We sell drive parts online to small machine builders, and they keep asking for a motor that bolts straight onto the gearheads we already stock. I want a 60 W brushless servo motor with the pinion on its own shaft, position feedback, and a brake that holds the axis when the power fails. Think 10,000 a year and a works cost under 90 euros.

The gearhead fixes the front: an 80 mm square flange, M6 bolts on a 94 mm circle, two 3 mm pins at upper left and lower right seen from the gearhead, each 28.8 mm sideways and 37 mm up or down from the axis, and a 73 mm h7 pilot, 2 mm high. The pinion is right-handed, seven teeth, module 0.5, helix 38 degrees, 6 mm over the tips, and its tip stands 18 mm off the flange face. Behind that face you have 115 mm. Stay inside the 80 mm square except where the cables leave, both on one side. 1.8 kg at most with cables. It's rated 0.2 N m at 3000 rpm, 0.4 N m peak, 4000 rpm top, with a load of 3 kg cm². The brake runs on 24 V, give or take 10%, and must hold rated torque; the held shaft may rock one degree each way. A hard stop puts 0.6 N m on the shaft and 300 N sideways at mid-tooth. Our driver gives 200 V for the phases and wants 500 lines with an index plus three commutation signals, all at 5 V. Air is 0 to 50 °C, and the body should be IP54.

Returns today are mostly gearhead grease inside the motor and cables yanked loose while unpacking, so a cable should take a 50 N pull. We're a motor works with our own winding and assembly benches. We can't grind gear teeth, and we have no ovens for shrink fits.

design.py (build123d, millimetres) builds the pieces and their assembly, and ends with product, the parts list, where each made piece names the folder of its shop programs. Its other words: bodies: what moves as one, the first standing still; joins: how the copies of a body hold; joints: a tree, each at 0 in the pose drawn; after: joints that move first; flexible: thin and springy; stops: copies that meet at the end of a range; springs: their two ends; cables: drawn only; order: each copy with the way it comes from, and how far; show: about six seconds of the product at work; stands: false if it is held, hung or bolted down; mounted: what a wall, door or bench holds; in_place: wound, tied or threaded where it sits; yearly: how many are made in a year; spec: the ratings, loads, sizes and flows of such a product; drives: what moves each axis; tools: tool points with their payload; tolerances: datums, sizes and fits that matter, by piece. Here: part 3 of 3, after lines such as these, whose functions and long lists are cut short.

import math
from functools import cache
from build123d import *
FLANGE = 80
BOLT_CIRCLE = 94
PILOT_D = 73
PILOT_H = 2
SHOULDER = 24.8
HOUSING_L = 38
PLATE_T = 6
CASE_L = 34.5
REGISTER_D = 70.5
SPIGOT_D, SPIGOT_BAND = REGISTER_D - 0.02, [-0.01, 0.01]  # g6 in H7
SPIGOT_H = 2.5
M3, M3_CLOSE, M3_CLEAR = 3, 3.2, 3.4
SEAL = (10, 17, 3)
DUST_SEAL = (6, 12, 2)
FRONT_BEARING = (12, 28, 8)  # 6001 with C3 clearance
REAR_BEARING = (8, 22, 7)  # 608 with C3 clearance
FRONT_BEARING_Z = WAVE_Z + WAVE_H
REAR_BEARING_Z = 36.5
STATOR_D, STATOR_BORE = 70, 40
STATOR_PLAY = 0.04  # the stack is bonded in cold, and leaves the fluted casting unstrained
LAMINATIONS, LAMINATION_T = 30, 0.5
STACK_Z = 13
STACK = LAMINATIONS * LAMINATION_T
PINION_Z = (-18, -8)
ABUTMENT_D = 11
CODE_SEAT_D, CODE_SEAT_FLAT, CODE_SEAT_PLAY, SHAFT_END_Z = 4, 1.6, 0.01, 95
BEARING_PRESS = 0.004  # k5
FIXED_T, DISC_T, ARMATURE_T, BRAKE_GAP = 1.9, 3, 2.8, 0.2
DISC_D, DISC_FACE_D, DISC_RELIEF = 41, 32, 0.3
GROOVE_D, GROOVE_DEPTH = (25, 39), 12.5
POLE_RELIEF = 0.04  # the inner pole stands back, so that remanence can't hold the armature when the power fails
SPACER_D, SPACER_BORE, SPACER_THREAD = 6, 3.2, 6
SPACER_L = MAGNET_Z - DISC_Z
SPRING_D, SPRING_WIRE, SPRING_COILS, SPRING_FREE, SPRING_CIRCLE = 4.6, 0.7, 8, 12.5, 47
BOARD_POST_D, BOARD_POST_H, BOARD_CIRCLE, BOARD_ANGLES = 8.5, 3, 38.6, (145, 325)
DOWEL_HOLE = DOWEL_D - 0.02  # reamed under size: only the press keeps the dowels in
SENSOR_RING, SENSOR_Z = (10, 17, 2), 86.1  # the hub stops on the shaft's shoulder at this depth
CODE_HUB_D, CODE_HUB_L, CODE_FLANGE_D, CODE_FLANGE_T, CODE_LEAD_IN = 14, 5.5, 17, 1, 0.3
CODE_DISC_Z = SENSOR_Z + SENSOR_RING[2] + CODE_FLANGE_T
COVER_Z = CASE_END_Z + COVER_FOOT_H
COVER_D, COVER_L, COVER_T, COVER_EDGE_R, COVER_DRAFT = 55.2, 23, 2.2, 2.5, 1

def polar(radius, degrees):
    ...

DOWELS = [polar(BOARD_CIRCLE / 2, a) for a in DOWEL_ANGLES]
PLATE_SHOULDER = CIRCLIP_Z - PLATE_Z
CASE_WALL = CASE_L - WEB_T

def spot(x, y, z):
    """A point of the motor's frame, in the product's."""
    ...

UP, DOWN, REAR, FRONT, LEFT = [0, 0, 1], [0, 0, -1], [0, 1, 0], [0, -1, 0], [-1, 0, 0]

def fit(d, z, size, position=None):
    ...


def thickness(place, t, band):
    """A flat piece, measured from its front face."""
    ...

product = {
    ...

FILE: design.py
    "tolerances": {
        "Front housing": {"general": "ISO 2768-mK", "datums": [[SHOULDER, FLANGE / 2 - 2, 0], [PILOT_D / 2, 0, -PILOT_H / 2]],
                          "features": [fit(PILOT_D, -PILOT_H / 2, "h7"), fit(SEAL[1], 1, "H8"), fit(FRONT_BEARING[1], FRONT_BEARING_Z + 2, "H7", 0.03),
                                       fit(STATOR_D, STACK_Z + STACK / 2, "H7", 0.04), fit(REGISTER_D, HOUSING_L - 1.5, "H7", 0.03)]},
        "Bearing plate": {"general": "ISO 2768-mK", "datums": [[FLANGE / 2 - 2, 0, 0], [SPIGOT_D / 2, 0, -SPIGOT_H / 2]],
                          "features": [fit(SPIGOT_D, -SPIGOT_H / 2, SPIGOT_BAND), fit(REAR_BEARING[1], 0, "H7", 0.02), fit(SPIGOT_D, PLATE_T + SPIGOT_H / 2, SPIGOT_BAND, 0.04),
                                       {"at": [REAR_BEARING[1] / 2 - 0.7, 0, PLATE_SHOULDER], "place": 0.05}, {"at": [FLANGE / 2 - 2, 0, PLATE_T], "place": 0.05}]},
        "Brake housing": {"general": "ISO 2768-mK", "datums": [[FLANGE / 2 - 2, 0, 0], [REGISTER_D / 2, 0, SPIGOT_H / 2]],
                          "features": [fit(REGISTER_D, SPIGOT_H / 2, "H7"), fit(DUST_SEAL[1], CASE_WALL + 1, "H8", 0.05),
                                       *[{"at": [*p, CASE_L], "d": DOWEL_HOLE, "size": "H7", "position": 0.05} for p in DOWELS],
                                       {"at": [*polar(BOARD_CIRCLE / 2 + M3, BOARD_ANGLES[0]), CASE_L + BOARD_POST_H], "place": 0.05}]},
        "Stator lamination": {"features": [fit(STATOR_D - STATOR_PLAY, LAMINATION_T / 2, [-0.05, 0.04])]},
        "Pinion shaft": {"general": "ISO 2768-mK", "datums": [[ABUTMENT_D / 2 - 0.8, 0, REAR_BEARING_Z], [REAR_BEARING[0] / 2, 0, REAR_BEARING_Z + 3]],
                         "features": [fit(FRONT_BEARING[0] + BEARING_PRESS, FRONT_BEARING_Z + 4, "js5"), fit(REAR_BEARING[0] + BEARING_PRESS, REAR_BEARING_Z + 3, "js5"),
                                      fit(CODE_SEAT_D - CODE_SEAT_PLAY, SENSOR_Z + 2, "js6", 0.01), {"at": [CODE_SEAT_D / 2 + 0.4, 0, SENSOR_Z], "place": 0.05}]},
        "Code disc hub": {"general": "ISO 2768-mK", "datums": [[CODE_SEAT_D / 2 + 1, 0, SENSOR_Z - CODE_DISC_Z], [CODE_SEAT_D / 2, 0, 0]],
                          "features": [fit(CODE_SEAT_D, 0, "H7"), fit(CODE_HUB_D, 1, "h7", 0.02), {"at": [CODE_HUB_D / 2 + 1, 0, 0], "place": 0.05}]},
        # the three sizes that set the brake's gap, after plating
        "Brake spacer": thickness((SPACER_D / 2 - 0.7, 0), SPACER_L, 0.01),
        "Brake armature": thickness((DISC_D / 2 - 2, 0), ARMATURE_T, 0.01),
        "Friction disc": thickness((DISC_D / 2 - 2, 0), DISC_T, 0.02),
        # the step from the outer pole, on which the armature lands, to the inner one
        "Brake magnet body": {"datums": [[-SPRING_CIRCLE / 2, 0, 0]], "features": [{"at": [GROOVE_D[0] / 2 - 2, 0, POLE_RELIEF], "place": 0.01}]},
    },
    "spec": {
        "grams": 1500,  # an estimate for the motor with both cables
        "size": [None, COVER_Z + COVER_L - PINION_Z[0], None],
        "mates": [["Front housing-1", f"PCD {BOLT_CIRCLE}"]],
        "volts": 200, "watts": 60, "rpm": 4000, "ambient": 50, "celsius": [0, 50],
        "ip": 54,  # the body only, not the flange face or the plugs
        "loads": [{"joint": "rotor", "newton_metres": 0.6}, {"on": "Pinion shaft-1", "newtons": 300, "way": DOWN, "at": spot(0, 0, sum(PINION_Z) / 2)}],  # a stop by the brake
    },
}
